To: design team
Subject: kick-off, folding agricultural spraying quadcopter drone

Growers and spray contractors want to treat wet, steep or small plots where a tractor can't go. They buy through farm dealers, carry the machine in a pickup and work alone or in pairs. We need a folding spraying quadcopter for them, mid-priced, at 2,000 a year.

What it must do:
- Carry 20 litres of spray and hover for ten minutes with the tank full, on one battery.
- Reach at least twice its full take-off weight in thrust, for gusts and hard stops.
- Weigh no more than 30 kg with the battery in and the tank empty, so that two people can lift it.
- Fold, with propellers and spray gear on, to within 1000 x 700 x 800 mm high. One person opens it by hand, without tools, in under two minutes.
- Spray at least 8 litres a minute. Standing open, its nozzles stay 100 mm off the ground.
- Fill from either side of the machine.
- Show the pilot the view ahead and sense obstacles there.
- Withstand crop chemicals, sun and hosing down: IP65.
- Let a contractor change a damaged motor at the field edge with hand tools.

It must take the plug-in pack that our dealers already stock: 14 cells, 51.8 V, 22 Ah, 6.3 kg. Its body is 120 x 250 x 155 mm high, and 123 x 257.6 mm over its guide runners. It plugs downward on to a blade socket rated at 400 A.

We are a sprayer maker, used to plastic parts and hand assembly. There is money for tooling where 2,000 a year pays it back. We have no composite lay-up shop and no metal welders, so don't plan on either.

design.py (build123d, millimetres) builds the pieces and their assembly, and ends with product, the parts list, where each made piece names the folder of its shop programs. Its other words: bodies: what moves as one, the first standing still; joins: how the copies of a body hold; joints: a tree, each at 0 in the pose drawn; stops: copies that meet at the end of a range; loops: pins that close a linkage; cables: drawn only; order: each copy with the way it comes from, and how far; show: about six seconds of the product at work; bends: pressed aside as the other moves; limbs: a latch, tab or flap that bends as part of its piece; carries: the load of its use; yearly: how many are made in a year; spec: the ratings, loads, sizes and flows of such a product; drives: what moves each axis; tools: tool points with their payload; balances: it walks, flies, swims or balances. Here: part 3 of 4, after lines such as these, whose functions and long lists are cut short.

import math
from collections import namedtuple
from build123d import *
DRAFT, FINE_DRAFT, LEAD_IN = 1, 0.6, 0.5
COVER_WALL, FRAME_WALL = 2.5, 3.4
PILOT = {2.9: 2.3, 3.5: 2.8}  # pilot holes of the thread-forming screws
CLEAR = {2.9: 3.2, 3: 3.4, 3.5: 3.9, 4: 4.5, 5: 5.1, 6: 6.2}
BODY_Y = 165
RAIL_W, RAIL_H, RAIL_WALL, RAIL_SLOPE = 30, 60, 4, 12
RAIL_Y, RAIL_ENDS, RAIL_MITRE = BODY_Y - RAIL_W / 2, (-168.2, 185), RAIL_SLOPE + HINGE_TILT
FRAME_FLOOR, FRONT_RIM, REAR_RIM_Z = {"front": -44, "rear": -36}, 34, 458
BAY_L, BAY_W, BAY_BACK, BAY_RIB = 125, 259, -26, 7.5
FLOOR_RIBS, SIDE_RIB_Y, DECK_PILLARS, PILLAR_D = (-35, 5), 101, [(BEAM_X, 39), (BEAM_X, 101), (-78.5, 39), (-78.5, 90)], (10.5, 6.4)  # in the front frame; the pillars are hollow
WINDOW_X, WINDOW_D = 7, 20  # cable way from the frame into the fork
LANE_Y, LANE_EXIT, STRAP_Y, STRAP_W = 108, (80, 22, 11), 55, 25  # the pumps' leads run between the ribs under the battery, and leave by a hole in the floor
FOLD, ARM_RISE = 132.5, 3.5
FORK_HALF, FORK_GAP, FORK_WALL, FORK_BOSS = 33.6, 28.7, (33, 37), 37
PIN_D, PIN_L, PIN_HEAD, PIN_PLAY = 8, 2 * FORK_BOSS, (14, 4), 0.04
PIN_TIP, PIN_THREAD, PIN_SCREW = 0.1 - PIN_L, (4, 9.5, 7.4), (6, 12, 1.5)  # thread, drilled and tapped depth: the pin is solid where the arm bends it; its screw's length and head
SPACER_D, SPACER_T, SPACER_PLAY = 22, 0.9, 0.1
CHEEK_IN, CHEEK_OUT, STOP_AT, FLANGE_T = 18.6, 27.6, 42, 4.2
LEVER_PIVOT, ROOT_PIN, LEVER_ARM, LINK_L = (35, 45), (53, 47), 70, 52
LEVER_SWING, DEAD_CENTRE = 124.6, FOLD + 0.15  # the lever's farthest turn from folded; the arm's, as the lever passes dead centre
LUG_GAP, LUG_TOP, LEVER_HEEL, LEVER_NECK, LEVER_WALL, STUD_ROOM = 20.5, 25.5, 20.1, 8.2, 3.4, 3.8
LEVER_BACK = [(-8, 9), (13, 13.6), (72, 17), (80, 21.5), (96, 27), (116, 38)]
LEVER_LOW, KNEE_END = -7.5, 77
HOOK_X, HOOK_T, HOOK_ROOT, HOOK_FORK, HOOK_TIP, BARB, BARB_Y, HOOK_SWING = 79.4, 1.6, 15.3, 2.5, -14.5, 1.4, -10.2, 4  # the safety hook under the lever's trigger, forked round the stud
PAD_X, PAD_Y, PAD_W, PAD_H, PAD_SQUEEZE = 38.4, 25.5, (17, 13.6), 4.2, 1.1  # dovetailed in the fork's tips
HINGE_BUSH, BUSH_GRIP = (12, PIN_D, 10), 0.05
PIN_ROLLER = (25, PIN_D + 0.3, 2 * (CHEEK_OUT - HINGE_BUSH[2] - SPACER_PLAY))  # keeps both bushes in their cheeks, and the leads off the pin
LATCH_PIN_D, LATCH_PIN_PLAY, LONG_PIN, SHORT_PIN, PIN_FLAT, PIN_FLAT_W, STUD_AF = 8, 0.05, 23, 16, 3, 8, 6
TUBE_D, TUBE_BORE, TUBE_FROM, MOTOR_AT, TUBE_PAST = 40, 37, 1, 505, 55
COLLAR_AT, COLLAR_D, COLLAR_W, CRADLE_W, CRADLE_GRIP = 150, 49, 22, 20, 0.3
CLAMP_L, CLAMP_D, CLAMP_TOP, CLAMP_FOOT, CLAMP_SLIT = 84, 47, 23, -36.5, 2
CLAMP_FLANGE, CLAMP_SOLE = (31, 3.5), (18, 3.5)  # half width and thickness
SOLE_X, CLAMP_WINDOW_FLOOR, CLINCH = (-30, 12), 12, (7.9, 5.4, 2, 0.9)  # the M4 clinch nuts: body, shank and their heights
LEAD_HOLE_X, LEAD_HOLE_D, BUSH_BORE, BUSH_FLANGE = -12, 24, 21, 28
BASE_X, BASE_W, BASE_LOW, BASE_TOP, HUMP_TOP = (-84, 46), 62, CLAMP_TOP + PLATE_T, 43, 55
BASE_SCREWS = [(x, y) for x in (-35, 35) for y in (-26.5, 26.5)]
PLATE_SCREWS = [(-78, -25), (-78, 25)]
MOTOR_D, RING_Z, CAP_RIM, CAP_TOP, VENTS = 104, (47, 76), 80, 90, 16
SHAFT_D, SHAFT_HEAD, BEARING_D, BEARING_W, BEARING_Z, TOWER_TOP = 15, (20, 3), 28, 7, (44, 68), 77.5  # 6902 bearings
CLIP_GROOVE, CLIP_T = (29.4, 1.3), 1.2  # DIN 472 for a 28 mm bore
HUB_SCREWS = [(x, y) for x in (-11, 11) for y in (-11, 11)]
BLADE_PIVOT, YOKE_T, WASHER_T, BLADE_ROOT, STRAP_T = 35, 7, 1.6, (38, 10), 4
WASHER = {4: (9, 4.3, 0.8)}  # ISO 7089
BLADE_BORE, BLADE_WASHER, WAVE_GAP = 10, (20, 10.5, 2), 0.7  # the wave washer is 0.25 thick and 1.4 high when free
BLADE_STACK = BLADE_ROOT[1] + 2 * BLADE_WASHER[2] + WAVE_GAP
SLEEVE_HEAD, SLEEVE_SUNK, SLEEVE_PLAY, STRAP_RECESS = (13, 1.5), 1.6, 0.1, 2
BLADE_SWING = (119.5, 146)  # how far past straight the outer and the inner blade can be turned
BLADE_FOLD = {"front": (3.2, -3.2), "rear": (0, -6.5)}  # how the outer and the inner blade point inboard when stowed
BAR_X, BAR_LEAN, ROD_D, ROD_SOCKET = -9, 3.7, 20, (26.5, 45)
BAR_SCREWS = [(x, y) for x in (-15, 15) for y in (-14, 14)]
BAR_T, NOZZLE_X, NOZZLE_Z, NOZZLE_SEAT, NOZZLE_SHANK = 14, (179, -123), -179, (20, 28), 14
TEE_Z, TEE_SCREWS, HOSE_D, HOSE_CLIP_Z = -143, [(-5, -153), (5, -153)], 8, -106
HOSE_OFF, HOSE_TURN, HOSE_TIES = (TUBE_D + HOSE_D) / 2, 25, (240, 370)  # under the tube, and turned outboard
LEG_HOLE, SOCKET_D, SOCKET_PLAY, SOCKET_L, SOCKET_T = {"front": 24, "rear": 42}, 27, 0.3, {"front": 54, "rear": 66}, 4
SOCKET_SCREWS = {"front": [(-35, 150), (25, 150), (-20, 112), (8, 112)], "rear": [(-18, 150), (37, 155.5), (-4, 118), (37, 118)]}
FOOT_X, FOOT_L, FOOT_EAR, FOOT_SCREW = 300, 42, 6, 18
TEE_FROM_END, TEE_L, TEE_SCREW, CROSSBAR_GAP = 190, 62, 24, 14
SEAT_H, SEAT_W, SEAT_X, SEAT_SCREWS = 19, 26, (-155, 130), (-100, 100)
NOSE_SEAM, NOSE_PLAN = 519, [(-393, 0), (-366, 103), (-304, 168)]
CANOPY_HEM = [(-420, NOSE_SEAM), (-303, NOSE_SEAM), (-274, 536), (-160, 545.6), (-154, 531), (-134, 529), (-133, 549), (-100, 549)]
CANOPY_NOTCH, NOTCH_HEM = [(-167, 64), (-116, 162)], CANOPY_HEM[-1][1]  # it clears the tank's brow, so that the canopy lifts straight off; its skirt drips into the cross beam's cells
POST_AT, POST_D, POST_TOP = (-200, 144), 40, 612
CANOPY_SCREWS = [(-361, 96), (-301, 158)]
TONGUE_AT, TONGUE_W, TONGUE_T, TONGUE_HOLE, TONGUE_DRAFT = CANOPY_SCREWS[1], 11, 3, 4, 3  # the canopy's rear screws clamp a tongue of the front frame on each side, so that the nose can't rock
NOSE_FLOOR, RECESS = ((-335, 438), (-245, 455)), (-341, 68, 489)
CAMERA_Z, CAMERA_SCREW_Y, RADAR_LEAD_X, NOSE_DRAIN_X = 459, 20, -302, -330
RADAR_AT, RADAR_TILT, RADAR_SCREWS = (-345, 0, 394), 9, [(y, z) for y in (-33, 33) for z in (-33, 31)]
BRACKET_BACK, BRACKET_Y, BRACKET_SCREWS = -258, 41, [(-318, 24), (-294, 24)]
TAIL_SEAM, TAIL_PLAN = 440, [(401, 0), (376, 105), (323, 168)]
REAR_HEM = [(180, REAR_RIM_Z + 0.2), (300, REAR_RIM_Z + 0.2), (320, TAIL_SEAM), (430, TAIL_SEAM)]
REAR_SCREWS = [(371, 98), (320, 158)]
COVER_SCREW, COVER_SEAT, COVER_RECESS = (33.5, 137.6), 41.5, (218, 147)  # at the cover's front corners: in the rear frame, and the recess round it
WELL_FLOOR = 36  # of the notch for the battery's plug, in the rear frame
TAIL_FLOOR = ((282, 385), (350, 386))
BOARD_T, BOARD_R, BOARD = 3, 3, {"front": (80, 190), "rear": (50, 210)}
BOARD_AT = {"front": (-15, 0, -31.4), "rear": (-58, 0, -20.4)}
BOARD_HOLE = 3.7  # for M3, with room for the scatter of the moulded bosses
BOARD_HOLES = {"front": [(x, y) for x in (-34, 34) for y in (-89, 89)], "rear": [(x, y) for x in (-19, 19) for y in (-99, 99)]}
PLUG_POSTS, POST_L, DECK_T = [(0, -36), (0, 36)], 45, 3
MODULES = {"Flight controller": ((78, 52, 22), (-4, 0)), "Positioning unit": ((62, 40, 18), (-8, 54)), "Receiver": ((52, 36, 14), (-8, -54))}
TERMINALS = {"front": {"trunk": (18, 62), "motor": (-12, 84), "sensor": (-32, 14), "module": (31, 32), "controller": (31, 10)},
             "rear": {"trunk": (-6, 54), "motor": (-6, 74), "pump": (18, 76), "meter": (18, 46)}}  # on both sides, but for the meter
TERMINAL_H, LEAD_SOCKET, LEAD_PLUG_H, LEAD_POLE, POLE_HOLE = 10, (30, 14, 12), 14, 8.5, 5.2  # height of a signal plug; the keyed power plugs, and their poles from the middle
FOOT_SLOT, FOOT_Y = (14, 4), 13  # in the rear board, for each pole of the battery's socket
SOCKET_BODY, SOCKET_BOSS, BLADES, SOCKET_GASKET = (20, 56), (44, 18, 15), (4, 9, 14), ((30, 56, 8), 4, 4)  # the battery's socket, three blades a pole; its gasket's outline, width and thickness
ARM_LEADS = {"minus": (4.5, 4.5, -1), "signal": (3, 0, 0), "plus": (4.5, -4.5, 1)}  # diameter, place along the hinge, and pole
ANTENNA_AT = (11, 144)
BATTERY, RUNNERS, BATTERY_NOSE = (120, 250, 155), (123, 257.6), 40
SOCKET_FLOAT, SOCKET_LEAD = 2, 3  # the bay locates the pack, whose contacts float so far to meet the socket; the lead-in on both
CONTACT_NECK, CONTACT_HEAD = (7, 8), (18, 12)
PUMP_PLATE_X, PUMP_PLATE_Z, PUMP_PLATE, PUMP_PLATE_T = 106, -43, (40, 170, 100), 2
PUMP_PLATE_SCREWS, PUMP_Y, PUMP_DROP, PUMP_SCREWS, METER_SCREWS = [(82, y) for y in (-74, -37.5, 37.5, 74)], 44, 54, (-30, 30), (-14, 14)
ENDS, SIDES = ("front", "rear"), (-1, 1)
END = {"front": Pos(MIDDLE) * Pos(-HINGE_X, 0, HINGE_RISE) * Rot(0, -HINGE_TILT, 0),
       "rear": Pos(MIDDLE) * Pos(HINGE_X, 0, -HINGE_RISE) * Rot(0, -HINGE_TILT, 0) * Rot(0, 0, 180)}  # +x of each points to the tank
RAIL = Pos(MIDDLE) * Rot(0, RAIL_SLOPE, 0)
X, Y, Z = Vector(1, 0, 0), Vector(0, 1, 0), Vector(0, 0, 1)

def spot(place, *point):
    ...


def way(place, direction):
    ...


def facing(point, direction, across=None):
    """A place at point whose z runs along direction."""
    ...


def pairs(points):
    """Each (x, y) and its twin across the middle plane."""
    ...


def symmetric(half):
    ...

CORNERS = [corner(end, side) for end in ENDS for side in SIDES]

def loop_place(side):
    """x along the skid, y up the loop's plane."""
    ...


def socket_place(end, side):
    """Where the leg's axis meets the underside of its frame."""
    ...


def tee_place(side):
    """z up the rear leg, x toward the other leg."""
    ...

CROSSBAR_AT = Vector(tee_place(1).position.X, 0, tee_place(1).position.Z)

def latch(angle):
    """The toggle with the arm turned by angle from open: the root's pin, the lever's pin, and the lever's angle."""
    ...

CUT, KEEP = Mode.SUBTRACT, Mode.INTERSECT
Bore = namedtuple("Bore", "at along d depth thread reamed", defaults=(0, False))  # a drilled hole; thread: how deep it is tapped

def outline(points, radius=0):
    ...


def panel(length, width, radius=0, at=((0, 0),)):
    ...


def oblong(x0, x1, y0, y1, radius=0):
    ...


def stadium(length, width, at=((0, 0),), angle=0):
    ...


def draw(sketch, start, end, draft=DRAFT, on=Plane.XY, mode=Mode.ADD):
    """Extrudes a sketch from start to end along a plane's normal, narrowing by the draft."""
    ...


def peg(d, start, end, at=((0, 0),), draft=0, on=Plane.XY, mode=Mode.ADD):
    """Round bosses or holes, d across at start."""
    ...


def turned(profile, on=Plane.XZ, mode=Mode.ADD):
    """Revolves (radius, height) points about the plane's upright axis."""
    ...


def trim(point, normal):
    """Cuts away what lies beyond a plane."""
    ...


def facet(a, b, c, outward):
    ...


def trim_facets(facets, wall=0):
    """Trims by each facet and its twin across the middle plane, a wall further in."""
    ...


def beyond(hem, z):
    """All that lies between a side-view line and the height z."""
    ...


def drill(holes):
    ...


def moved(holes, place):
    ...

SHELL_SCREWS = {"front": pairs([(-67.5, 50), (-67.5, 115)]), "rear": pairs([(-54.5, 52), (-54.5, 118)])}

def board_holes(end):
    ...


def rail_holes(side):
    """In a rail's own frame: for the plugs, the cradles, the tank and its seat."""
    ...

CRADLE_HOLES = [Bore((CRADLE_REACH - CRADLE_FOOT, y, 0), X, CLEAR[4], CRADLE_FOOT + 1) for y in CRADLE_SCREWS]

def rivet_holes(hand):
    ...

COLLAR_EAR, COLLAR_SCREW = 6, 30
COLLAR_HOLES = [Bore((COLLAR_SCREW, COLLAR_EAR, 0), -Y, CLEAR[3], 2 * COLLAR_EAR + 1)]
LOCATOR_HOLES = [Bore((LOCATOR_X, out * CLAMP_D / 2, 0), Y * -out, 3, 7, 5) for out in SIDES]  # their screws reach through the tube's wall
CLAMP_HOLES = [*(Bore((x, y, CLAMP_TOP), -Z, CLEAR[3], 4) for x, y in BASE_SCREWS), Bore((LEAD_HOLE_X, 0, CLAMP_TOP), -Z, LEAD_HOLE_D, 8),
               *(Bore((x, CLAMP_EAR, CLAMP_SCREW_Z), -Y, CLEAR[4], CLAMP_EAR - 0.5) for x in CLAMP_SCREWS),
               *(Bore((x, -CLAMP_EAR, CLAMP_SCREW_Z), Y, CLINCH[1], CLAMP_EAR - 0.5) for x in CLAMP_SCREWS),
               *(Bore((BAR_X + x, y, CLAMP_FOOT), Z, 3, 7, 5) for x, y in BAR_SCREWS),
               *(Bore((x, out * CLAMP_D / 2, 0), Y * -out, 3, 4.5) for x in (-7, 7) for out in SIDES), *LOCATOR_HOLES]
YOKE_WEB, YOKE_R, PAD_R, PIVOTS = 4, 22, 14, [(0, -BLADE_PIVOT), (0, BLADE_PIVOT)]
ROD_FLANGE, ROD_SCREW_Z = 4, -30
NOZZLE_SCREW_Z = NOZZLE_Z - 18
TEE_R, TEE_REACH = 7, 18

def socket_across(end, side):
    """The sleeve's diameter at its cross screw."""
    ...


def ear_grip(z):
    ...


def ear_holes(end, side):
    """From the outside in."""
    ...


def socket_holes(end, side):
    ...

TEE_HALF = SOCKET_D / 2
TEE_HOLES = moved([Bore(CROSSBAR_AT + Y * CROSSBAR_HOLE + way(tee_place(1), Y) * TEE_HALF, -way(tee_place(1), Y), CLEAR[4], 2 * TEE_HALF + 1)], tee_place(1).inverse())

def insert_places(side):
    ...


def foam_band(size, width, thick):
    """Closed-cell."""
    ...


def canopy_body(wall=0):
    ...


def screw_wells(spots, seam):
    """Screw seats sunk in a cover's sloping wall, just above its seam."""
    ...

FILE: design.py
def under_canopy():
    """All that lies below the hem, which stays high where it crosses the frame."""
    with BuildPart() as room:
        add(beyond(CANOPY_HEM, 400))
        draw(oblong(-200, -90, -161, 161), 520, NOTCH_HEM, 5)
    return room.part


def make_canopy():
    posts, wall = pairs([POST_AT]), COVER_WALL
    with BuildPart() as canopy:
        add(canopy_body())
        peg(POST_D, 550, POST_TOP, posts, 3.4)
        fillet(canopy.edges(Select.NEW).sort_by(Axis.Y), 3)
        fillet(canopy.edges().filter_by(GeomType.CIRCLE).filter_by_position(Axis.Z, POST_TOP - 0.1, POST_TOP + 0.1), 2.5)
        add(canopy_body(wall), mode=CUT)
        peg(POST_D - 2 * wall + 0.6, 545, POST_TOP - wall, posts, 3.4, mode=CUT)
        add(under_canopy(), mode=CUT)
        with BuildPart():
            peg(10.5, NOSE_SEAM, NOSE_SEAM + 30, pairs(CANOPY_SCREWS), -DRAFT)
            add(canopy_body(0.5), mode=KEEP)
        screw_wells(pairs(CANOPY_SCREWS), NOSE_SEAM)
    return canopy.part


def rear_cover_body(wall=0):
    tip, cheek, corner = ((x, y, TAIL_SEAM + 3) for x, y in TAIL_PLAN)
    tail = [facet(tip, cheek, (377, 0, 478), X), facet(cheek, corner, (354, 100, 472), X), facet(tip, cheek, Vector(tip) + Vector(-0.06, 0, 3), X), facet(cheek, corner, Vector(cheek) + Vector(-0.06, 0, 3), X)]
    with BuildPart() as body:
        draw(oblong(190, 420, -180, 180), 420, 520, 0)
        trim_facets([((0, 168, 458), (0, 1, 0.03)), ((0, 167.5, 475), (0, 0.45, 1)), ((0, 0, 483), Z), ((296, 0, 483), (0.28, 0, 1)), ((207, 0, 458), (-1, 0, 0.04))], wall)
        with BuildPart():  # the hump round the battery's plug
            draw(oblong(250, 420, -160, 160), 430, 520, 0)
            trim_facets([((283, 0, 511), (0.38, 0, 1)), ((283, 55, 511), (0.24, 0.42, 1)), ((283, 55, 511), (-1, 0, 0.42))], wall)
        trim_facets(tail, wall)
        draw(oblong(180, 276 + wall, -131 - wall, 131 + wall), 525, 415, 1.5, mode=CUT)
        for plan, floor in (([(265, 47.4 + wall), (324 + wall, 40 + wall)], WELL_FLOOR - wall), ([(190, COVER_RECESS[1] + wall), (COVER_RECESS[0] + wall, COVER_RECESS[1] + wall)], COVER_SEAT - 3 * wall)):
            with BuildPart(mode=CUT):  # the well for the battery's plug, whose floor drains into the bay; the recess for the front screws
                draw(outline(symmetric(plan)), 525, 440, 1.5)
                trim(spot(END["rear"], 0, 0, floor), -way(END["rear"], Z))
    return body.part


def make_rear_cover():
    with BuildPart() as cover:
        add(rear_cover_body())
        add(rear_cover_body(COVER_WALL), mode=CUT)
        add(beyond(REAR_HEM, 400), mode=CUT)
        with BuildPart():
            peg(10.5, TAIL_SEAM, TAIL_SEAM + 30, pairs(REAR_SCREWS), -DRAFT)
            add(rear_cover_body(0.5), mode=KEEP)
        screw_wells(pairs(REAR_SCREWS), TAIL_SEAM)
        peg(CLEAR[3.5], 470, 450, [tuple(spot(END["rear"], x, y, COVER_SEAT - 1.5))[:2] for x, y in pairs([COVER_SCREW])], mode=CUT)
        draw(panel(SOCKET_BOSS[1] + 4, SOCKET_BOSS[0] + 4, 4, [(spot(END["rear"], BOARD_AT["rear"][0], 0, WELL_FLOOR).X, 0)]), 470, 455, mode=CUT)
    return cover.part


SHELL_HEM = {"front": [(-420, NOSE_SEAM), (-293, NOSE_SEAM), (-285, 500), (-279, 489), (-254, 489), (-250, 430)],
             "rear": [(430, TAIL_SEAM), (312, TAIL_SEAM), (305, 421), (299, 412), (286, 412), (283, 378)]}


def floor_z(floor, x):
    (x0, z0), (x1, z1) = floor
    return z0 + (z1 - z0) * (x - x0) / (x1 - x0)


def shell_body(end, wall=0):
    """The faceted bowl under the nose or the tail."""
    plan, seam, floor, out = (NOSE_PLAN, NOSE_SEAM, NOSE_FLOOR, -1) if end == "front" else (TAIL_PLAN, TAIL_SEAM, TAIL_FLOOR, 1)
    tip, cheek, corner = (Vector(x, y, seam - 4) for x, y in plan)
    under, plumb = Vector(0.46 if end == "front" else -0.35, 0, -1), Vector(-out * 0.02, 0, -1)
    with BuildPart() as body:
        draw(oblong(out * 220, out * 420, -180, 180), seam - 100, seam + 10, 0)
        trim_facets([*(facet(a, b, a + lean, X * out) for a, b in ((tip, cheek), (cheek, corner)) for lean in (under, plumb)), (corner, (0, 1, -0.012)),
                     facet((floor[0][0], 0, floor[0][1]), (floor[1][0], 0, floor[1][1]), (floor[1][0], 1, floor[1][1]), -Z)], wall)
        if end == "front":
            x, y, z = RECESS
            with BuildPart(mode=CUT):  # the camera's recess
                draw(oblong(-430, x + wall, -y - wall, y + wall), 420, z + wall)
                trim_facets([((0, y - 4 + 0.4 * wall, z - 4 + wall), (0, 1, 1))])
            for side in SIDES:  # a sunk panel on each cheek
                _, normal = facet(cheek, corner, cheek + under, -X)
                face = Plane(*(Vector(v.X, side * v.Y, v.Z) for v in ((cheek + corner) / 2, corner - cheek, normal)))
                up = math.copysign(1, face.y_dir.Z)
                draw(outline([(-33 - wall, up * (wall - 9)), (33 + wall, up * (wall - 9)), (54 + wall, up * -100), (-14 - wall, up * -100)], 4), 1, -3 - wall, 35, face, CUT)
    return body.part


NOSE_HOLES = [Bore((RECESS[0] - 2, y, CAMERA_Z), X, d, 6) for y, d in ((-CAMERA_SCREW_Y, CLEAR[3]), (CAMERA_SCREW_Y, CLEAR[3]), (0, 8))]
SHELL_SEAT = 3.5  # from a screw's head to the frame


def shell(end, blank):
    seam, screws = (NOSE_SEAM, CANOPY_SCREWS) if end == "front" else (TAIL_SEAM, REAR_SCREWS)
    frame = Plane(END[end]).offset(FRAME_FLOOR[end])
    seats = [frame.from_local_coords((x, y, -SHELL_SEAT)) for x, y in SHELL_SCREWS[end]]
    under = [(seat.X, seat.Y) for seat in seats]
    bosses = [(pairs([at]), seam - TONGUE_T if at == TONGUE_AT else seam) for at in screws]
    with BuildPart() as bowl:
        add(shell_body(end))
        add(shell_body(end, COVER_WALL), mode=CUT)
        with BuildPart():
            peg(13, seam - 110, seam - 20, under, FINE_DRAFT)
            trim(frame.origin, frame.z_dir)
            for at, top in bosses:
                peg(8.5, top, top - 60, at, -DRAFT)
            if end == "front":
                for x, y in pairs(BRACKET_SCREWS):
                    peg(7, 430, floor_z(NOSE_FLOOR, x) + (9 if x < -300 else 7), [(x, y)], DRAFT)
            add(shell_body(end, 0.5), mode=KEEP)
        with BuildPart(mode=CUT):
            peg(8.2, seats[0].Z + 1, seats[0].Z - 20, under, -DRAFT)
            trim(seats[0], frame.z_dir)
        peg(CLEAR[4] - 0.1, seats[0].Z - 1, seats[0].Z + 6, under, mode=CUT)
        for at, top in bosses:
            peg(PILOT[2.9], top, top - 9, at, mode=CUT)
            peg(4, top - 8, top - 70, at, -DRAFT, mode=CUT)
        add(beyond(SHELL_HEM[end], seam + 30), mode=CUT)
        trim((SHELL_HEM[end][-1][0], 0, 0), X * (1 if end == "front" else -1))
        if end == "front":
            peg(PILOT[2.9], 430, 460, pairs(BRACKET_SCREWS), mode=CUT)
            peg(8, 430, 455, [(RADAR_LEAD_X, 0)], mode=CUT)  # way for the radar's lead
            peg(4, 430, 445, [(NOSE_DRAIN_X, 0)], mode=CUT)
            if not blank:
                drill(NOSE_HOLES)
    return bowl.part


def make_nose_shell(blank=False):
    return shell("front", blank)


def make_tail_shell(blank=False):
    return shell("rear", blank)


RADAR = Pos(RADAR_AT) * Rot(0, RADAR_TILT, 0) * facing((0, 0, 0), -X, -Y)  # z looks ahead, y is up
RADAR_FLANGE, BRACKET_WALL = 4, 3
BRACKET_HOLES = moved([Bore((y, z, 0), -Z, CLEAR[3], 6) for y, z in RADAR_SCREWS], RADAR)
BRACKET_HEM = [(-380, 351), (-333.5, 351), (-332, 364), (-230, 364)]


def bracket_body(wall=0):
    (x0, z0), (x1, z1) = NOSE_FLOOR
    with BuildPart() as body:
        draw(oblong(-380, -230, -60, 60), 330, 470, 0)
        trim_facets([(RADAR.position, way(RADAR, Z)), ((0, BRACKET_Y, 350), (0, 1, 0.014)), ((BRACKET_BACK, 0, 365), (1, 0, 0.014)), ((x0, 0, z0), (z0 - z1, 0, x1 - x0))], wall)
    return body.part


def make_radar_bracket(blank=False):
    with BuildPart() as bracket:
        add(bracket_body())
        add(bracket_body(BRACKET_WALL), mode=CUT)
        with BuildPart():  # pockets hold the radar's upper nuts, where no spanner reaches
            nut = spot(RADAR, *RADAR_SCREWS[1], -BRACKET_WALL)
            draw(panel(12, 2.6, at=pairs([(nut.X, nut.Y + out * 3.9) for out in SIDES])), nut.Z + 14, nut.Z - 4)
            add(bracket_body(1), mode=KEEP)
        for x, y in pairs(BRACKET_SCREWS):
            top = floor_z(NOSE_FLOOR, x)
            peg(7, top - 1.5, top - 4.5, [(x, y)], 2)
            peg(CLEAR[2.9], top - 5, top + 2, [(x, y)], mode=CUT)
        peg(8, 430, 455, [(RADAR_LEAD_X, 0)], mode=CUT)
        peg(4, 430, 445, [(NOSE_DRAIN_X, 0)], mode=CUT)
        add(beyond(BRACKET_HEM, 300), mode=CUT)
        if not blank:
            drill(BRACKET_HOLES)
    return bracket.part


def make_radar():
    with BuildPart() as radar:
        draw(panel(76, 80, 4), 0, RADAR_FLANGE, 0)
        draw(outline(symmetric([(-38, 24), (-31, 30), (29, 30), (36, 24)]), 3), RADAR_FLANGE, 22, 3, Plane.XY.rotated((0, 0, 90)))
        peg(8, 30, 50, [(0, 12)], on=Plane.XZ)
        peg(CLEAR[3], 0, RADAR_FLANGE, RADAR_SCREWS, mode=CUT)
        peg(3, 0, RADAR_FLANGE, [(x, y - math.copysign(12, y)) for x, y in RADAR_SCREWS], mode=CUT)  # its second set of fixing holes
    return radar.part


CAMERA = Pos(RECESS[0] - (CAMERA_Z - 420) * math.tan(math.radians(DRAFT)), 0, CAMERA_Z) * Rot(0, -DRAFT, 0) * facing((0, 0, 0), -X, -Y)
CAMERA_DEPTH, CAMERA_LAMPS = 24, [(-35, 0), (35, 0)]


def make_camera():
    with BuildPart() as camera:
        draw(stadium(102, 32), 0, CAMERA_DEPTH, 0)
        fillet(camera.edges().group_by(Axis.Z)[-1], 2)
        peg(22, CAMERA_DEPTH, CAMERA_DEPTH + 11)
        peg(15, CAMERA_DEPTH + 11, CAMERA_DEPTH + 9, draft=40, mode=CUT)
        peg(19, CAMERA_DEPTH, CAMERA_DEPTH - 2, CAMERA_LAMPS, mode=CUT)
        peg(3, 0, 8, [(-CAMERA_SCREW_Y, 0), (CAMERA_SCREW_Y, 0)], mode=CUT)
    return camera.part


def disc(d, length):
    with BuildPart() as part:
        peg(d, 0, length)
    return part.part


# ---------------------------------------------------------------- electrics and pumps
def lead_spots(end):
    return pairs([TERMINALS[end][name] for name in ("trunk", "motor")])


def board(end):
    with BuildPart() as card:
        draw(panel(*BOARD[end], BOARD_R), 0, BOARD_T, 0)
        peg(BOARD_HOLE, 0, BOARD_T, board_holes(end), mode=CUT)
        peg(POLE_HOLE, 0, BOARD_T, [(x + out * LEAD_POLE, y) for x, y in lead_spots(end) for out in SIDES], mode=CUT)
        if end == "rear":
            draw(stadium(*FOOT_SLOT, pairs([(0, FOOT_Y)])), 0, BOARD_T, 0, mode=CUT)
    return card.part


def make_front_board():
    return board("front")


def make_rear_board():
    return board("rear")


def module_screws(name):
    (length, _, _), (x, y) = MODULES[name]
    return [(x + out * (length / 2 - 8), y) for out in SIDES]


DECK_PLAN = [(38, 112), (34, 157), (-4, 157), (-16, 116), (-84, 98), (-84, 28), (-56, 20)]  # the leads come up through the notch in front
DECK_HOLES = [(x, y, CLEAR[3]) for x, y in pairs(DECK_PILLARS) + [point for name in MODULES for point in module_screws(name)]] + [(x, y, CLEAR[4]) for x, y in pairs([ANTENNA_AT])]
DECK_WINDOW = (34, 22, 4)  # over each arm's plug


def deck_outline():
    x, y = TERMINALS["front"]["motor"]
    with BuildSketch() as plan:
        add(outline(symmetric(DECK_PLAN), 4))
        add(panel(*DECK_WINDOW, pairs([(BOARD_AT["front"][0] + x, y + 2)])), mode=CUT)
    return plan.sketch


def make_module_deck():
    """It lies on the walls of the front frame and is screwed to eight pillars: a stiff seat for the modules, and the tub's upper flange."""
    with BuildPart() as deck:
        draw(deck_outline(), 0, DECK_T, 0)
        for x, y, d in DECK_HOLES:
            peg(d, 0, DECK_T, [(x, y)], mode=CUT)
    return deck.part


def module(name):
    (length, width, high), _ = MODULES[name]
    with BuildPart() as case:
        draw(panel(length, width, 4), 0, high, 0)
        chamfer(case.edges().group_by(Axis.Z)[-1], 2.5)
        draw(panel(length - 16, 2, at=[(0, y) for y in range(-10, 11, 5)]), high, high - 1.5, 0, mode=CUT)
        draw(panel(6, width - 14, at=[(-length / 2, 0)]), 3, 11, 0, mode=CUT)  # keyed sockets
        peg(3, 0, 8, [(out * (length / 2 - 8), 0) for out in SIDES], mode=CUT)
        if name == "Receiver":  # two aerials, under the plastic canopy
            peg(7, high - 2.5, high + 24, [(out * (length / 2 - 5), -13) for out in SIDES], DRAFT)
    return case.part


def make_antenna():
    with BuildPart() as antenna:
        turned([(0, 0), (10, 0), (10, 12), (9, 14), (8.5, 54), (6.5, 56), (0, 56)])
        peg(4, 0, 10, mode=CUT)
    return antenna.part


BATTERY_X, BATTERY_FLOOR = BAY_BACK + BAY_L / 2 + 0.3, FRAME_FLOOR["rear"] + FRAME_WALL + BAY_RIB


def make_battery():
    """A plug-in pack: runners guide it down the bay, and its nose goes over the socket. It is lifted by the two grips."""
    (length, width, high), plug = BATTERY, BOARD_AT["rear"][0] - BATTERY_X
    nose = WELL_FLOOR + 2 - BATTERY_FLOOR
    with BuildPart() as pack:
        draw(panel(length, width, 8), 0, high, 0)
        chamfer(pack.edges().group_by(Axis.Z)[-1], 3)
        for runners in (panel(RUNNERS[0], 8, at=pairs([(0, 92)])), panel(8, RUNNERS[1], at=[(-45, 0), (45, 0)])):
            draw(runners, 7, high - 3, 0)
            draw(runners, 7, 1, 20)
        with BuildPart(mode=CUT):
            draw(panel(90, 46, 6, pairs([(0, 96)])), high, high - 26, 0)
            draw(panel(90, 12, at=pairs([(0, 96)])), high, high - 8, 0, mode=CUT)
        draw(oblong(plug - 15, 5 - length / 2, -30, 30, 4), nose, nose + BATTERY_NOSE, 0)
        pocket = [size + 2 * SOCKET_FLOAT for size in SOCKET_BOSS[:2]]
        draw(stadium(*pocket, [(plug, 0)], 90), nose, nose + SOCKET_BOSS[2], 0, mode=CUT)
        draw(stadium(*(size + SOCKET_LEAD for size in pocket), [(plug, 0)], 90), nose, nose + SOCKET_LEAD, 45, mode=CUT)
        roof, poles = nose + SOCKET_BOSS[2], pairs([(plug, BLADES[1])])
        draw(panel(*(size + 2 * SOCKET_FLOAT for size in CONTACT_NECK), at=poles), roof, roof + 2, 0, mode=CUT)
        draw(panel(*(size + 2 * SOCKET_FLOAT for size in CONTACT_HEAD), at=poles), roof + 2, roof + 4, 0, mode=CUT)
        peg(14, high, high - 1, [(-35, 0)], mode=CUT)  # power switch
    return pack.part


def make_battery_contact():
    """One pole of the pack: three blades that hang by a floating head in the roof of its pocket, and end short of the pocket's mouth."""
    offsets, tip = [y - BLADES[1] for y in BLADES], 0.5 - SOCKET_BOSS[2]
    with BuildPart() as contact:
        draw(panel(9, 2, at=[(0, y) for y in offsets]), 0, tip, 0)
        chamfer(contact.edges().group_by(Axis.Z)[0], 0.8)
        draw(panel(12, 14, 1), 0, -5, 0)
        draw(panel(*CONTACT_NECK), 0, 2, 0)
        draw(panel(*CONTACT_HEAD), 2, 4, 0)
    return contact.part


def make_battery_strap():
    """About the middle of the battery's underside; it passes through the bay's floor, and its buckle lies on top."""
    half, slot, under, high = BATTERY[0] / 2, BAY_L / 2 - 8, -BAY_RIB - FRAME_WALL - 0.1, BATTERY[2]
    with BuildPart() as strap:
        for grow, mode in ((1.2, Mode.ADD), (0, CUT)):
            side = [(under - grow, slot - 0.6 + grow), (-grow, slot - 0.6 + grow), (-grow, half + grow), (high + grow, half + grow)]
            draw(outline([(x, z) for z, x in symmetric(side)]), -STRAP_W / 2, STRAP_W / 2, 0, Plane.XZ, mode)
        draw(panel(34, STRAP_W + 5, 3, [(25, 0)]), high, high + 6, 0)
    return strap.part


def make_power_socket():
    """Its blades are soldered in the board, and two posts take the battery's push on its flange."""
    with BuildPart() as socket:
        draw(panel(*SOCKET_BODY, 4), 0, POST_L, 0)
        draw(panel(32, 84, 4), POST_L, POST_L + 3, 0)
        draw(stadium(*SOCKET_BOSS[:2], angle=90), POST_L + 3, POST_L + 3 + SOCKET_BOSS[2], 0)
        chamfer(socket.edges().group_by(Axis.Z)[-1], SOCKET_LEAD / 2)
        peg(1.5, POST_L + 3 + SOCKET_BOSS[2], POST_L + 10, pairs([(x, 17) for x in (-2, 2)]), mode=CUT)  # the pack's CAN pins
        draw(panel(10, 2, at=pairs([(0, y) for y in BLADES])), POST_L + 3 + SOCKET_BOSS[2], POST_L + 5, 0, mode=CUT)
        peg(CLEAR[3], POST_L, POST_L + 2, PLUG_POSTS, mode=CUT)
        peg(6.5, POST_L + 2, POST_L + 3, PLUG_POSTS, mode=CUT)
    return socket.part


def make_socket_gasket():
    return foam_band(*SOCKET_GASKET)


def keyed(by):
    """The outline of a power plug, square at its plus end and round at the other."""
    length, width = LEAD_SOCKET[0] - 2 * by, LEAD_SOCKET[1] - 2 * by
    with BuildSketch() as plan:
        SlotOverall(length, width)
        add(oblong(0, length / 2, -width / 2, width / 2))
    return plan.sketch


def make_lead_socket():
    with BuildPart() as socket:
        draw(keyed(0), 0, LEAD_SOCKET[2], 0)
        draw(keyed(1.5), LEAD_SOCKET[2], 3, 0, mode=CUT)
    return socket.part


def make_lead_plug():
    """Its contacts click into the shell once the leads are threaded."""
    with BuildPart() as plug:
        draw(keyed(1.48), 3, LEAD_SOCKET[2], 0)
        draw(keyed(0), LEAD_SOCKET[2], LEAD_SOCKET[2] + LEAD_PLUG_H, 0)
    return plug.part


def make_grommet():
    """Its membrane is pierced for each lead, and grips it."""
    with BuildPart() as grommet:
        turned([(0, 1.5), (12, 1.5), (12, 0), (WINDOW_D / 2, 0), (WINDOW_D / 2, -FRAME_WALL), (WINDOW_D / 2 + 0.7, -FRAME_WALL), (9.5, -5), (8.5, -5), (8.5, -1.5), (0, -1.5)])
        for d, at, _ in ARM_LEADS.values():
            peg(d, 2, -2, [(at, 0)], mode=CUT)
    return grommet.part


PUMP_BEND = 2
PUMP_PLATE_HOLES = [(y * PUMP_Y + dy, PUMP_DROP + dz) for y in SIDES for dy, dz in zip((-26, 26), PUMP_SCREWS)] + [(0, PUMP_DROP + dz) for dz in METER_SCREWS]


def make_pump_plate():
    """An angle under the bay; its origin is the outer corner, the flange runs to -x and the web hangs down."""
    (flange, width, web), t = PUMP_PLATE, PUMP_PLATE_T
    with BuildPart() as plate:
        draw(outline([(0, 0), (-flange, 0), (-flange, -t), (-t, -t), (-t, -web), (0, -web)]), -width / 2, width / 2, 0, Plane.XZ)
        for corner_at, radius in ((0, PUMP_BEND + t), (-t, PUMP_BEND)):
            fillet([e for e in plate.edges().filter_by(Axis.Y) if (e.center() - Vector(corner_at, 0, corner_at)).length < 0.01], radius)
        peg(CLEAR[3.5], 0, -t, [(x - PUMP_PLATE_X, y) for x, y in PUMP_PLATE_SCREWS], mode=CUT)
        peg(CLEAR[4], 0, -t, [(y, -z) for y, z in PUMP_PLATE_HOLES], on=Plane.YZ, mode=CUT)
    return plate.part


def make_pump():
    """Diaphragm pump on its foot; y runs from the head up to the motor."""
    with BuildPart() as pump:
        draw(panel(66, 72, 5), 0, 4, 0)
        draw(panel(54, 32, 6, [(0, -26)]), 4, 54, 0)
        peg(46, 10, -42, [(0, 28)], on=Plane.XZ)
        for mouth, elbow in PUMP_PORTS:  # push-fit elbows
            peg(11, 40, -PUMP_PORT_Y, [(0, elbow)], on=Plane.XZ)
            peg(13, elbow + math.copysign(6.5, elbow - mouth), mouth, [(0, PUMP_PORT_Y)])
            peg(HOSE_D, elbow, mouth, [(0, PUMP_PORT_Y)], mode=CUT)
        peg(4, 0, 4, PUMP_FEET, mode=CUT)
        peg(5, 4, 8, PUMP_FEET, mode=CUT)
    return pump.part


PUMP_FEET = [(dy, -dz) for dy, dz in zip((-26, 26), PUMP_SCREWS)]
PUMP_PORT_Y, PUMP_PORTS = -53, ((52, 38), (6, 20))  # inlet and outlet: mouth and elbow
METER_PORT, METER_CHANNELS = (32, 12), (14, 31)


def make_flowmeter():
    with BuildPart() as meter:
        draw(panel(26, 44, 3), 0, 6, 0)
        draw(panel(40, 52, 5), 6, 40, 0)
        for d, mode in ((15, Mode.ADD), (HOSE_D, CUT)):
            peg(d, -METER_PORT[0], METER_PORT[0], [(METER_PORT[1], z) for z in METER_CHANNELS], on=Plane.YZ, mode=mode)
        peg(4, 0, 9, [(0, z) for z in METER_SCREWS], mode=CUT)
    return meter.part


# ---------------------------------------------------------------- standard parts
SOCKET_HEAD, BUTTON_HEAD, PAN_HEAD = {3: 5.5, 4: 7, 5: 8.5}, {3: (5.7, 1.65), 4: (7.6, 2.2), 5: (9.5, 2.75), 6: (10.5, 3.3)}, {2.9: (5.5, 2.4), 3.5: (6.6, 2.9)}
KEY, NUT = {"ISO4762": {3: 2.5, 4: 3, 5: 4}, "ISO7380": {3: 2, 4: 2.5, 5: 3, 6: 4}}, {3: (5.5, 2.4, 4), 4: (7, 3.2, 5), 5: (8, 4.7, 6.2)}


def screw(standard, d, length):
    r = d / 2
    with BuildPart() as bolt:
        if standard == "ISO4762":
            wide, high = SOCKET_HEAD[d] / 2, d
            head = [(wide, 0), (wide, 0.9 * d), (wide - 0.1 * d, d)]
        else:
            across, high = (BUTTON_HEAD if standard == "ISO7380" else PAN_HEAD)[d]
            wide = across / 2
            head = [(wide, 0), (wide, 0.15 * high), (0.9 * wide, 0.4 * high), (0.44 * wide, high)] if standard == "ISO7380" else [(wide, 0), (wide, 0.58 * high), (0.67 * wide, high)]
        tip = [(0.1 * d, -length), (r, 0.8 * d - length)] if standard == "TAPPING" else [(0.38 * d, -length), (r, 0.12 * d - length)]
        turned([(0, -length), *tip, (r, 0), *head, (0, high)])
        if standard == "TAPPING":
            for size in ((0.9 * d, 0.7), (0.7, 0.9 * d)):
                draw(panel(*size), high, high / 2, 0, mode=CUT)
        else:
            with BuildSketch(Plane.XY.offset(high)):
                RegularPolygon(KEY[standard][d] / 2, 6, major_radius=False)
            extrude(amount=-0.55 * high, mode=CUT)
    return bolt.part


def make_hinge_screw():
    """It only keeps the pin in. Its low head leaves room for the folded rear blade to swing out under it."""
    r, (length, head, high) = PIN_THREAD[0] / 2, PIN_SCREW
    with BuildPart() as bolt:
        turned([(0, -length), (r - 0.5, -length), (r, 0.5 - length), (r, 0), (head / 2, 0), (head / 2, high - 0.5), (head / 2 - 0.5, high), (0, high)])
        with BuildSketch(Plane.XY.offset(high)):
            RegularPolygon(1.25, 6, major_radius=False)
        extrude(amount=-2, mode=CUT)
    return bolt.part


def make_insert():
    with BuildPart() as insert:
        peg(4, 0, -6)
        peg(3, 0, -6, mode=CUT)
    return insert.part


def make_clinch_nut():
    body, shank, high, deep = CLINCH
    with BuildPart() as nut:
        turned([(2, -deep), (shank / 2, -deep), (shank / 2, 0), (body / 2, 0), (body / 2, high), (2, high)])
    return nut.part


def lock_nut(d, flange=0):
    flats, body, high = NUT[d]
    with BuildPart() as nut:
        with BuildSketch():
            RegularPolygon(flats / 2, 6, major_radius=False)
        extrude(amount=body)
        peg(0.93 * flats, body, high, draft=15)
        if flange:
            peg(flange, 0, 0.8)
        peg(d, 0, high, mode=CUT)
    return nut.part

# ---------------------------------------------------------------- the copies, in the order in which they go in
AT, BODIES, JOINS, JOINTS, LOOPS, STOPS, LIMBS, BENDS, DRIVES, CABLES, ORDER, SPREAD = {}, {"frame": []}, [], [], [], [], [], [], [], [], [], {}


def last(piece, back=0):
    return f"{piece}-{len(AT[piece]) - back}"


def put(names, come=Z, travel=60):
    return {"put": names, "from": [round(v, 5) for v in Vector(come).normalized()], "travel": travel}


def detour(step, *moves):
    """The same step by several straight moves, from the place outward."""
    return {"put": step["put"], "path": [[round(v, 3) for v in move] for move in moves]}


def fit(piece, places, body="frame", come=Z, travel=60):
    """Places copies, and gives the step that puts them in; come is in the frame of the first place."""
    places, names = places if isinstance(places, list) else [places], []
    for place in places:
        AT.setdefault(piece, []).append(place)
        names.append(last(piece))
    BODIES.setdefault(body, []).extend(names)
    return put(names, way(places[0], come), travel)


def group(name, steps, come, travel):
    return [{"group": name, "steps": steps}, put(["@" + name], come, travel)]


def spots(place, points, z=0, flip=False):
    return [place * Pos(x, y, z) * Rot(180 * flip, 0, 0) for x, y in points]


def heads(holes, place, lift=0):
    """Where screws stand in drilled holes."""
    return [place * facing(Vector(h.at) - Vector(h.along) * lift, -Vector(h.along)) for h in holes]


def hinge(name, on, moves, place, **more):
    JOINTS.append({"name": name, "type": "hinge", "on": on, "moves": moves, "at": list(place.position), "axis": list(way(place, Z)), **more})


def bolted(screw_name, nut_name, hole, grip, place, body="frame"):
    """A screw through a hole, and its nut."""
    return [fit(screw_name, heads([hole], place), body, travel=grip + 15), fit(nut_name, place * facing(Vector(hole.at) + Vector(hole.along) * grip, hole.along), body, travel=12)]


def build_truss():
    along = way(RAIL, X)
    steps = [fit("Front frame", END["front"])]
    steps += [fit(name, RAIL * Pos(0, side * RAIL_Y, 0), come=X) for name, side in (("Left rail", -1), ("Right rail", 1))]
    steps += [fit("Rear frame", END["rear"], come=way(END["rear"].inverse(), along), travel=70)]
    JOINS.extend([f"{name} rail-1", f"{end.capitalize()} frame-1", "glue"] for name in ("Left", "Right") for end in ENDS)  # epoxy on the abraded plugs fills their play
    for side in SIDES:
        own, holes = RAIL * Pos(0, side * RAIL_Y, 0), rail_holes(side)
        steps += [fit("Rail screw", heads(holes[:4], own), travel=35)]
        steps += [fit("Bolt sleeve", [place * Pos(0, 0, -SEAT_H - RAIL_H) for place in insert_places(side)], travel=65)]
        JOINS.extend([sleeve, f"{'Left' if side < 0 else 'Right'} rail-1", "glue"] for sleeve in steps[-1]["put"])
        steps += [fit("Tank seat", own * Pos(sum(SEAT_X) / 2, 0, RAIL_H / 2) * Rot(0, 0, 180 * (side < 0)))]
        steps += [fit("Screw M4x8", heads(holes[-2:], own, 3), travel=30)]
    for c in CORNERS:
        steps += [fit("Cradle", c.cradle, come=-X), fit("Screw M4x10", heads(CRADLE_HOLES, c.cradle), travel=20)]
        y = math.copysign(BODY_Y - 1, (END[c.end].inverse() * c.hinge).position.Y)
        steps += [fit("Cable seal", END[c.end] * facing((WINDOW_X, y, 0), Y * y, Z), travel=12)]
        JOINS.append([last("Cable seal"), f"{c.end.capitalize()} frame-1", "snap"])
        for up in SIDES:
            steps += [fit("Stop pad", spots(c.hinge, [(PAD_X, PAD_Y)], up * FORK_HALF, up < 0), travel=10)]
            JOINS.append([last("Stop pad"), f"{c.end.capitalize()} frame-1", "glue"])
    return steps


def build_landing_gear():
    steps = []
    for side in SIDES:
        loop = [fit("Landing loop", loop_place(side))]
        tube, skid = last("Landing loop"), way(loop_place(side), X)
        for x in (-FOOT_X, FOOT_X):
            foot = facing(spot(loop_place(side), x, 0, 0), skid, Z.cross(skid))
            loop += [{"put": fit("Foot", foot)["put"], "along": tube}, *bolted("Button screw M4x18", "Nut M4", Bore((-FOOT_EAR, FOOT_SCREW, 0), X, 0, 0), 2 * FOOT_EAR, foot)]
            JOINS.append([last("Foot"), tube, "clamp"])
        loop += [fit("Leg tee", tee_place(side), travel=TEE_FROM_END + 40)]
        JOINS.append([last("Leg tee"), tube, "clamp"])
        for end in ENDS:
            place, hole, across = socket_place(end, side), socket_holes(end, side)[-1], socket_across(end, side)
            hole = hole if way(place, hole.along).Y * side < 0 else hole._replace(at=hole.at + hole.along * across, along=-hole.along)
            loop += [fit(f"{end.capitalize()} {'left' if side < 0 else 'right'} socket", place, travel=70), *bolted("Button screw M4x35", "Nut M4", hole, across, place)]
            if end == "front":
                JOINS.append([last(f"Front {'left' if side < 0 else 'right'} socket"), tube, "clamp"])
            for ear in ear_holes(end, side):
                loop += bolted("Button screw M3x16", "Nut M3", ear, ear_grip(ear.at[2]), place)
        steps += group(f"loop {side}", loop, Y * side, 80) if side > 0 else loop
    across = way(tee_place(1), Y)
    steps += [fit("Crossbar", facing(CROSSBAR_AT, Y, Vector(across.X, 0, across.Z).normalized()), come=Y, travel=40)]
    for side in SIDES:
        hole = TEE_HOLES[0]
        steps += bolted("Screw M4x35", "Nut M4", hole, 2 * TEE_HALF, tee_place(side))
    steps = group("landing gear", steps, -way(END["front"], Z), 60)
    for end in ENDS:
        points, deck = pairs(SOCKET_SCREWS[end]), FRAME_FLOOR[end] + FRAME_WALL
        steps += [fit("Washer M4", spots(END[end], points, deck), travel=90), fit("Screw M4x14", spots(END[end], points, deck + WASHER[4][2]), travel=100)]
        for (x, y), place in zip(points, spots(END[end], points, FRAME_FLOOR[end] - SOCKET_T, True)):
            steps += [detour(fit("Nut M4", place), way(place, Z) * 8, way(END[end], Y) * math.copysign(130, y if abs(y) > 140 else -y))]
    return steps


DECK = END["front"] * Pos(0, 0, FRONT_RIM)
POWER_SOCKET = END["rear"] * Pos(BOARD_AT["rear"]) * Pos(0, 0, BOARD_T)
PUMP_PLATE_AT = END["rear"] * Pos(PUMP_PLATE_X, 0, PUMP_PLATE_Z)
PUMPS = [PUMP_PLATE_AT * facing((0, side * PUMP_Y, -PUMP_DROP), X, Y) for side in SIDES]
METER = PUMP_PLATE_AT * facing((-PUMP_PLATE_T, 0, -PUMP_DROP), -X, -Y)
BATTERY_AT = END["rear"] * Pos(BATTERY_X, 0, BATTERY_FLOOR)


def lead_sockets(end):
    return spots(END[end] * Pos(BOARD_AT[end]), lead_spots(end), BOARD_T)


def build_electrics():
    steps = []
    for end in ENDS:
        card, name = END[end] * Pos(BOARD_AT[end]), f"{end.capitalize()} board"
        steps += [fit("Insert", spots(card, board_holes(end)) + (spots(DECK, pairs(DECK_PILLARS)) if end == "front" else []), travel=10)]
        JOINS.extend([insert, f"{end.capitalize()} frame-1", "press"] for insert in steps[-1]["put"])  # knurled, and set hot
        soldered = [fit(name, card), fit("Lead socket", lead_sockets(end), travel=15)] + ([fit("Power socket", POWER_SOCKET, travel=15)] if end == "rear" else [])
        JOINS.extend([socket, name + "-1", "solder"] for step in soldered[1:] for socket in step["put"])
        steps += [*group(name, soldered, way(card, Z), 90), fit("Screw M3x8", spots(card, BOARD_HOLES[end], BOARD_T), travel=80)]
    steps += [detour(fit("Plug post", spots(card, PLUG_POSTS, BOARD_T)), way(card, X) * 20, way(card, Z) * 70), fit("Screw M3x55", spots(POWER_SOCKET, PLUG_POSTS, POST_L + 2)),
              fit("Socket gasket", POWER_SOCKET * Pos(0, 0, POST_L + 3), travel=25)]
    JOINS.append(["Socket gasket-1", "Power socket-1", "glue"])
    pumps = [fit("Pump plate", PUMP_PLATE_AT), fit("Pump", PUMPS),
             fit("Button screw M4x8", [p for pump in PUMPS for p in spots(pump, PUMP_FEET, -PUMP_PLATE_T, True)], travel=15),
             fit("Flowmeter", METER), fit("Button screw M4x8", spots(METER, [(0, z) for z in METER_SCREWS], -PUMP_PLATE_T, True), travel=15)]
    return steps + group("pumps", pumps, -way(END["rear"], Z), 30) + [fit("Tapping screw 3.5x13", spots(END["rear"], PUMP_PLATE_SCREWS, PUMP_PLATE_Z - PUMP_PLATE_T, True), travel=15)]


def build_deck():
    """Once the arms hang and all leads are plugged in."""
    steps = [fit("Lead plug", lead_sockets(end), travel=15) for end in ENDS]
    JOINS.extend([f"Lead plug-{k + 1}", f"Lead socket-{k + 1}", "press"] for k in range(len(AT["Lead plug"])))  # held by their sprung contacts and a latch
    deck = [fit("Module deck", DECK)]
    for name, (_, at) in MODULES.items():
        deck += [fit(name, DECK * Pos(*at, DECK_T)), fit("Screw M3x8", spots(DECK, module_screws(name), 0, True), travel=15)]
    deck += [fit("Antenna", spots(DECK, pairs([ANTENNA_AT]), DECK_T)), fit("Screw M4x8", spots(DECK, pairs([ANTENNA_AT]), 0, True), travel=15)]
    return steps + group("deck", deck, way(DECK, Z), 40) + [fit("Screw M3x8", spots(DECK, pairs(DECK_PILLARS), DECK_T))]


def build_shells():
    nose = [fit("Nose shell", Pos()), fit("Camera", CAMERA)]
    nose[-1]["put"] += fit("Camera lamp", spots(CAMERA, CAMERA_LAMPS, CAMERA_DEPTH - 2))["put"]
    nose += [fit("Screw M3x8", spots(CAMERA, [(-CAMERA_SCREW_Y, 0), (CAMERA_SCREW_Y, 0)], -COVER_WALL, True), travel=15),
             fit("Radar bracket", Pos(), come=-Z),
             fit("Tapping screw 2.9x13", [Pos(x, y, floor_z(NOSE_FLOOR, x) - 4.5) * Rot(180, 0, 0) for x, y in pairs(BRACKET_SCREWS)], travel=110),
             fit("Radar", RADAR, travel=10), fit("Button screw M3x12", spots(RADAR, RADAR_SCREWS, RADAR_FLANGE), travel=15)]
    nose += [detour(fit("Nut M3", place * Rot(0, 0, 90)), way(place, Z) * 8, Z * -100) for place in spots(RADAR, RADAR_SCREWS, -BRACKET_WALL, True)]
    steps = group("nose", nose, -X - Z * 0.3, 90) + [fit("Tail shell", Pos(), come=X - Z * 0.3, travel=90)]
    for end in ENDS:
        steps += [fit("Tapping screw 3.5x13", spots(END[end], SHELL_SCREWS[end], FRAME_FLOOR[end] - SHELL_SEAT, True), travel=25)]
    return steps


def build_drive(c, arm):
    """The motor on its base, with its controller."""
    m, rotor = c.motor, c.name + " rotor"
    steps = [fit("Motor base", m, arm)]
    base = last("Motor base")
    for k, z in enumerate(BEARING_Z[::-1]):
        if k:
            steps += [fit(name, m * Pos(0, 0, z + BEARING_W), body, -Z, 45) for name, body in (("Outer spacer", arm), ("Inner spacer", rotor))]
        outer, inner = fit("Bearing outer ring", m * Pos(0, 0, z), arm, -Z), fit("Bearing inner ring", m * Pos(0, 0, z), rotor, -Z)
        steps += [{**outer, "put": outer["put"] + inner["put"]}]
    steps += [fit("Circlip", m * Pos(0, 0, BEARING_Z[0] - CLIP_T), arm, -Z, 25), fit("Stator", m, arm, travel=40)]
    steps[-1]["put"] += fit("Phase plug", m, arm)["put"]
    steps += group(rotor, [fit("Bell cap", m, rotor), fit("Motor shaft", m, rotor), fit("Magnet ring", m, rotor, -Z)], way(m, Z), 55)
    steps += [fit("Shaft washer", m * Pos(0, 0, BEARING_Z[0] - WASHER_T), rotor, -Z, 30), fit("Button screw M6x12", spots(m, [(0, 0)], BEARING_Z[0] - WASHER_T, True), rotor, travel=35)]
    steps += group(c.name + " controller", [fit("Base plate", m * Pos(0, 0, CLAMP_TOP), arm), fit("Controller", m * Pos(0, 0, BASE_LOW), arm)], -way(m, Z), 35)
    steps += [fit("Button screw M3x8", spots(m, PLATE_SCREWS, CLAMP_TOP, True), arm, travel=12), fit("Drive plug", m * Pos(LEAD_HOLE_X, 0, BASE_LOW), arm, -Z, 15)]
    JOINS.append([last("Drive plug"), last("Controller"), "press"])  # held by its sprung contacts and a latch
    JOINS.extend([[last("Circlip"), base, "snap"], [last("Stator"), base, "glue"], [last("Magnet ring"), last("Bell cap"), "glue"], [last("Motor shaft"), last("Bell cap"), "press"], [last("Controller"), last("Base plate"), "glue"],
                  *([last("Bearing inner ring", k), last("Motor shaft"), "press"] for k in (0, 1))])
    return steps


def build_propeller(c):
    m, rotor = c.motor, c.name + " rotor"
    hand = "CW" if (c.end == "front") == (c.side < 0) else "CCW"
    seat = CAP_TOP + YOKE_T
    middle, top = seat + BLADE_WASHER[2] + BLADE_ROOT[1] / 2, seat + BLADE_STACK
    outward = 1 if way(m, Y).Y * c.side > 0 else -1
    pivots = [(0, outward * BLADE_PIVOT), (0, -outward * BLADE_PIVOT)]
    hub = [fit("Yoke", m * Pos(0, 0, CAP_TOP), rotor), fit("Blade sleeve", spots(m, pivots, CAP_TOP + SLEEVE_SUNK, True), rotor, travel=30)]
    JOINS.extend([sleeve, last("Yoke"), "press"] for sleeve in hub[1]["put"])
    steps = [*group(c.name + " hub", hub, way(m, Z), 10), fit("Screw M4x10", spots(m, HUB_SCREWS, CAP_TOP + YOKE_WEB), rotor, travel=15), fit("Blade washer", spots(m, pivots, seat), rotor, travel=20)]
    blades, opened = [], {}
    for k, (which, (x, y), toe) in enumerate(zip(("outer", "inner"), pivots, BLADE_FOLD[c.end])):
        name, turn = f"{c.name} {which} blade", math.copysign(1, y)
        blades.insert(0, fit(hand + " blade", m * Pos(x, y, middle) * Rot(0, 0, 180 + outward * toe), name, travel=25))
        opened[name] = 90 + turn * outward * toe
        hinge(name, rotor, name, m * Pos(x, y, middle) * Rot(180 * (turn > 0), 0, 0), range=[0, opened[name] + BLADE_SWING[k]], after={c.name + " arm": FOLD},
              holds_by=[last("Blade washer", 1 - k), last(hand + " blade")])
    steps += [*blades, fit("Blade washer", spots(m, pivots, middle + BLADE_ROOT[1] / 2), rotor, travel=10), fit("Wave washer", spots(m, pivots, top - WAVE_GAP), rotor, travel=10),
              fit("Strap", m * Pos(0, 0, top), rotor, travel=10), fit("Blade screw", spots(m, pivots, top + STRAP_T), rotor, travel=28)]
    hinge(rotor, c.name + " arm", rotor, m * Pos(0, 0, CAP_TOP) * Rot(180 * (hand == "CW"), 0, 0), after={c.name + " arm": FOLD, **opened})
    SPREAD.update(opened)
    DRIVES.append({"joint": rotor, "by": [last("Stator"), last("Magnet ring")], "rated": 4.5, "peak": 11, "speed": 23400, "brake": False})
    return steps


def bar_place(c):
    """The spray bar's frame: z up its rod, +y to the drone's left."""
    return c.motor * Pos(BAR_X, 0, CLAMP_FOOT) * Rot(-c.side * BAR_LEAN, 0, 0)


def tee_on(c):
    return bar_place(c) * facing((0, BAR_T / 2 + TEE_R, TEE_Z), Y, -X)


def hose_side(c):
    return (Z * c.side).rotate(Axis.X, -c.side * HOSE_TURN)


def build_spray_bar(c, arm):
    bar, flange = bar_place(c), c.motor * Pos(BAR_X, 0, CLAMP_FOOT)
    steps = [fit("Rod socket", bar * Rot(0, 0, 180 * (c.side < 0)), arm, -Z, 15), fit("Screw M3x8", spots(flange, BAR_SCREWS, -ROD_FLANGE, True), arm, travel=12)]
    arch, seat = [fit("Spray bar", bar, arm)], ROD_SOCKET[0] / 2 - 0.3
    for x in NOZZLE_X:
        nozzle = bar * Pos(x, 0, NOZZLE_Z - 3) * Rot(0, 0, 180 * (x < 0))
        body, cap = fit("Nozzle body", nozzle, arm, -Z, 35), fit("Nozzle cap", nozzle, arm, -Z)
        arch += [{**body, "put": body["put"] + cap["put"]}, fit("Nozzle screw", bar * facing((x, NOZZLE_SHANK / 2 + 8, NOZZLE_SCREW_Z), Y), arm, travel=12)]
    tee = fit("Push tee", tee_on(c), arm, travel=15)
    for out in (X, -X, Y):
        tee["put"] += fit("Tee collet", tee_on(c) * facing(out * TEE_REACH, out), arm)["put"]
    arch += [tee, fit("Tapping screw 2.9x9.5", spots(tee_on(c), [(x, z - TEE_Z) for x, z in TEE_SCREWS], 4 - TEE_R), arm, travel=20)]
    for x in HOSE_TIES:
        steps += [{"put": fit("Hose tie", c.tube * facing((x, 0, 0), X, hose_side(c)), arm)["put"], "in_place": "tied"}]
        JOINS.append([last("Hose tie"), last("Arm tube"), "tie"])
    return steps + group(c.name + " spray bar", arch, -way(bar, Z), 50) + bolted("Button screw M3x30", "Nut M3", Bore((0, c.side * -seat, ROD_SCREW_Z), Y * c.side, 0, 0), 2 * seat, bar, arm)


def build_arm(c):
    arm, lever, link = (f"{c.name} {part}" for part in ("arm", "lever", "link"))
    root_name = "Left root" if c.side < 0 else "Right root"
    pin, knee, angle = latch(-FOLD)
    stud = c.hinge * Pos(knee) * Rot(0, 0, math.degrees(math.atan2((pin - knee).Y, (pin - knee).X)))
    lever_at, upright = c.hinge * Pos(LEVER_PIVOT) * Rot(0, 0, angle), END[c.end] * Pos((END[c.end].inverse() * c.hinge).position)
    steps = [fit(root_name, c.tube, arm), *(fit("Hinge bush", spots(c.arm, [(0, 0)], up * (CHEEK_OUT - HINGE_BUSH[2]), up < 0), arm, travel=12) for up in SIDES),
             fit("Pin roller", c.arm * Pos(0, 0, -PIN_ROLLER[2] / 2), arm, -X, 35),
             fit("Arm tube", c.motor, arm, X, 70), fit("Rivet", heads(rivet_holes(c.side), c.tube), arm, travel=15), fit("Collar", c.tube * facing((COLLAR_AT, 0, 0), X, Y), arm, travel=440)]
    root, tube = last(root_name), last("Arm tube")
    JOINS.extend([last(piece, k), held, how] for piece, held, how in (("Hinge bush", root, "press"), ("Rivet", tube, "stake")) for k in (0, 1))
    steps += bolted("Button screw M3x16", "Nut M3", COLLAR_HOLES[0] if way(AT["Collar"][-1], Y).Z > 0 else Bore((COLLAR_SCREW, -COLLAR_EAR, 0), Y, 0, 0), 2 * COLLAR_EAR, AT["Collar"][-1], arm)
    clamp = [fit("Tube clamp", c.motor, arm), fit("Clinch nut", heads(CLAMP_HOLES[8:11], c.motor), arm, travel=15)]
    JOINS.extend([nut, last("Tube clamp"), "press"] for nut in clamp[1]["put"])
    steps += [*group(c.name + " clamp", clamp, way(c.motor, X), 110), fit("Lead bush", c.motor * Pos(LEAD_HOLE_X, 0, CLAMP_TOP), arm, travel=12)]
    steps += group(c.name + " drive", build_drive(c, arm), way(c.motor, Z), 30)
    steps += [fit("Screw M3x12", spots(c.motor, BASE_SCREWS, CLAMP_TOP - CLAMP_FLANGE[1], True), arm, travel=15), *(fit("Locating screw", heads([hole], c.motor), arm, travel=12) for hole in LOCATOR_HOLES),
              fit("Screw M4x16", heads(CLAMP_HOLES[5:8], c.motor), arm, travel=20), fit("Tip lamp", c.motor * facing((TUBE_PAST, 0, 0), X), arm, travel=15),
              fit("Lamp cap", c.motor * facing((CLAMP_L / 2, 0, 0), X, Y), arm, travel=25), fit("Long pin", stud * Pos(LINK_L, 0, 0), link, travel=28)]
    JOINS.extend([[tube, root, "glue"], [last("Collar"), tube, "clamp"], [last("Tube clamp"), tube, "clamp"], [last("Tip lamp"), tube, "glue"], [last("Lamp cap"), tube, "glue"]])
    hinge(arm, "frame", arm, c.hinge, range=[0, DEAD_CENTRE], holds_by=[f"Cradle-{CORNERS.index(c) + 1}", last("Collar")])
    STOPS.append({"joint": arm, "at": DEAD_CENTRE, "between": [root, f"{c.end.capitalize()} frame-1"]})
    BENDS.extend([f"Stop pad-{2 * CORNERS.index(c) + k}", root] for k in (1, 2))
    steps += build_propeller(c) + (build_spray_bar(c, arm) if c.end == "rear" else [])
    steps = group(arm, steps, Y * c.side, 130)
    steps += [fit("Hinge spacer", spots(upright, [(0, 0)], z), come=Y * math.copysign(1, (END[c.end].inverse() * c.hinge).position.Y), travel=45) for z in (CHEEK_OUT + SPACER_PLAY, -CHEEK_OUT - SPACER_PLAY - SPACER_T)]
    aside, up = Y * c.side * 130, way(upright, Z)
    steps += [detour(fit("Hinge pin", upright * Pos(0, 0, FORK_BOSS)), up * (PIN_L + 1), aside), detour(fit("Hinge screw", spots(upright, [(0, 0)], -FORK_BOSS, True)), up * -13, aside)]
    steps += group(lever, [fit("Lever", lever_at, lever), fit("Short pin", stud, link, travel=25), fit("Latch stud", stud * facing((PIN_FLAT, 0, 0), X, Y), link, travel=12)], way(lever_at, Y), 40)
    pivot = END[c.end] * Pos((END[c.end].inverse() * lever_at).position)
    steps += [detour(step, up * rise, aside) for step, rise in zip(bolted("Lever screw", "Nut M5", Bore((0, 0, LUG_TOP), -Z, 0, 0), 2 * LUG_TOP, pivot), (70, -10))]
    steps += [fit("Screw M4x12", stud * facing((LINK_L + PIN_FLAT, 0, 0), X), link, travel=15)]
    # The lever swings out as the arm opens, and is then pressed back, 6.3 degrees past dead centre, onto the keeper. The pads, squeezed by 0.8 after all play, hold it there, and its hook locks it.
    hinge(lever, "frame", lever, lever_at, range=[0, LEVER_SWING], holds_by=[last("Lever"), root])
    LIMBS.append({"name": c.name + " hook", "of": last("Lever"), "box": [[KNEE_END + 0.5, HOOK_TIP - 0.5, -LEVER_NECK - 1], [LEVER_BACK[-1][0], HOOK_ROOT - 0.5, LEVER_NECK + 1]],
                  "at": list(spot(lever_at, HOOK_X + HOOK_T / 2, HOOK_ROOT - 0.8, 0)), "axis": list(way(lever_at, Z)), "range": [0, HOOK_SWING]})
    hinge(link, lever, link, stud)
    LOOPS.append({"between": [link, arm], "at": list(spot(stud, LINK_L, 0, 0)), "axis": list(way(stud, Z))})
    return steps
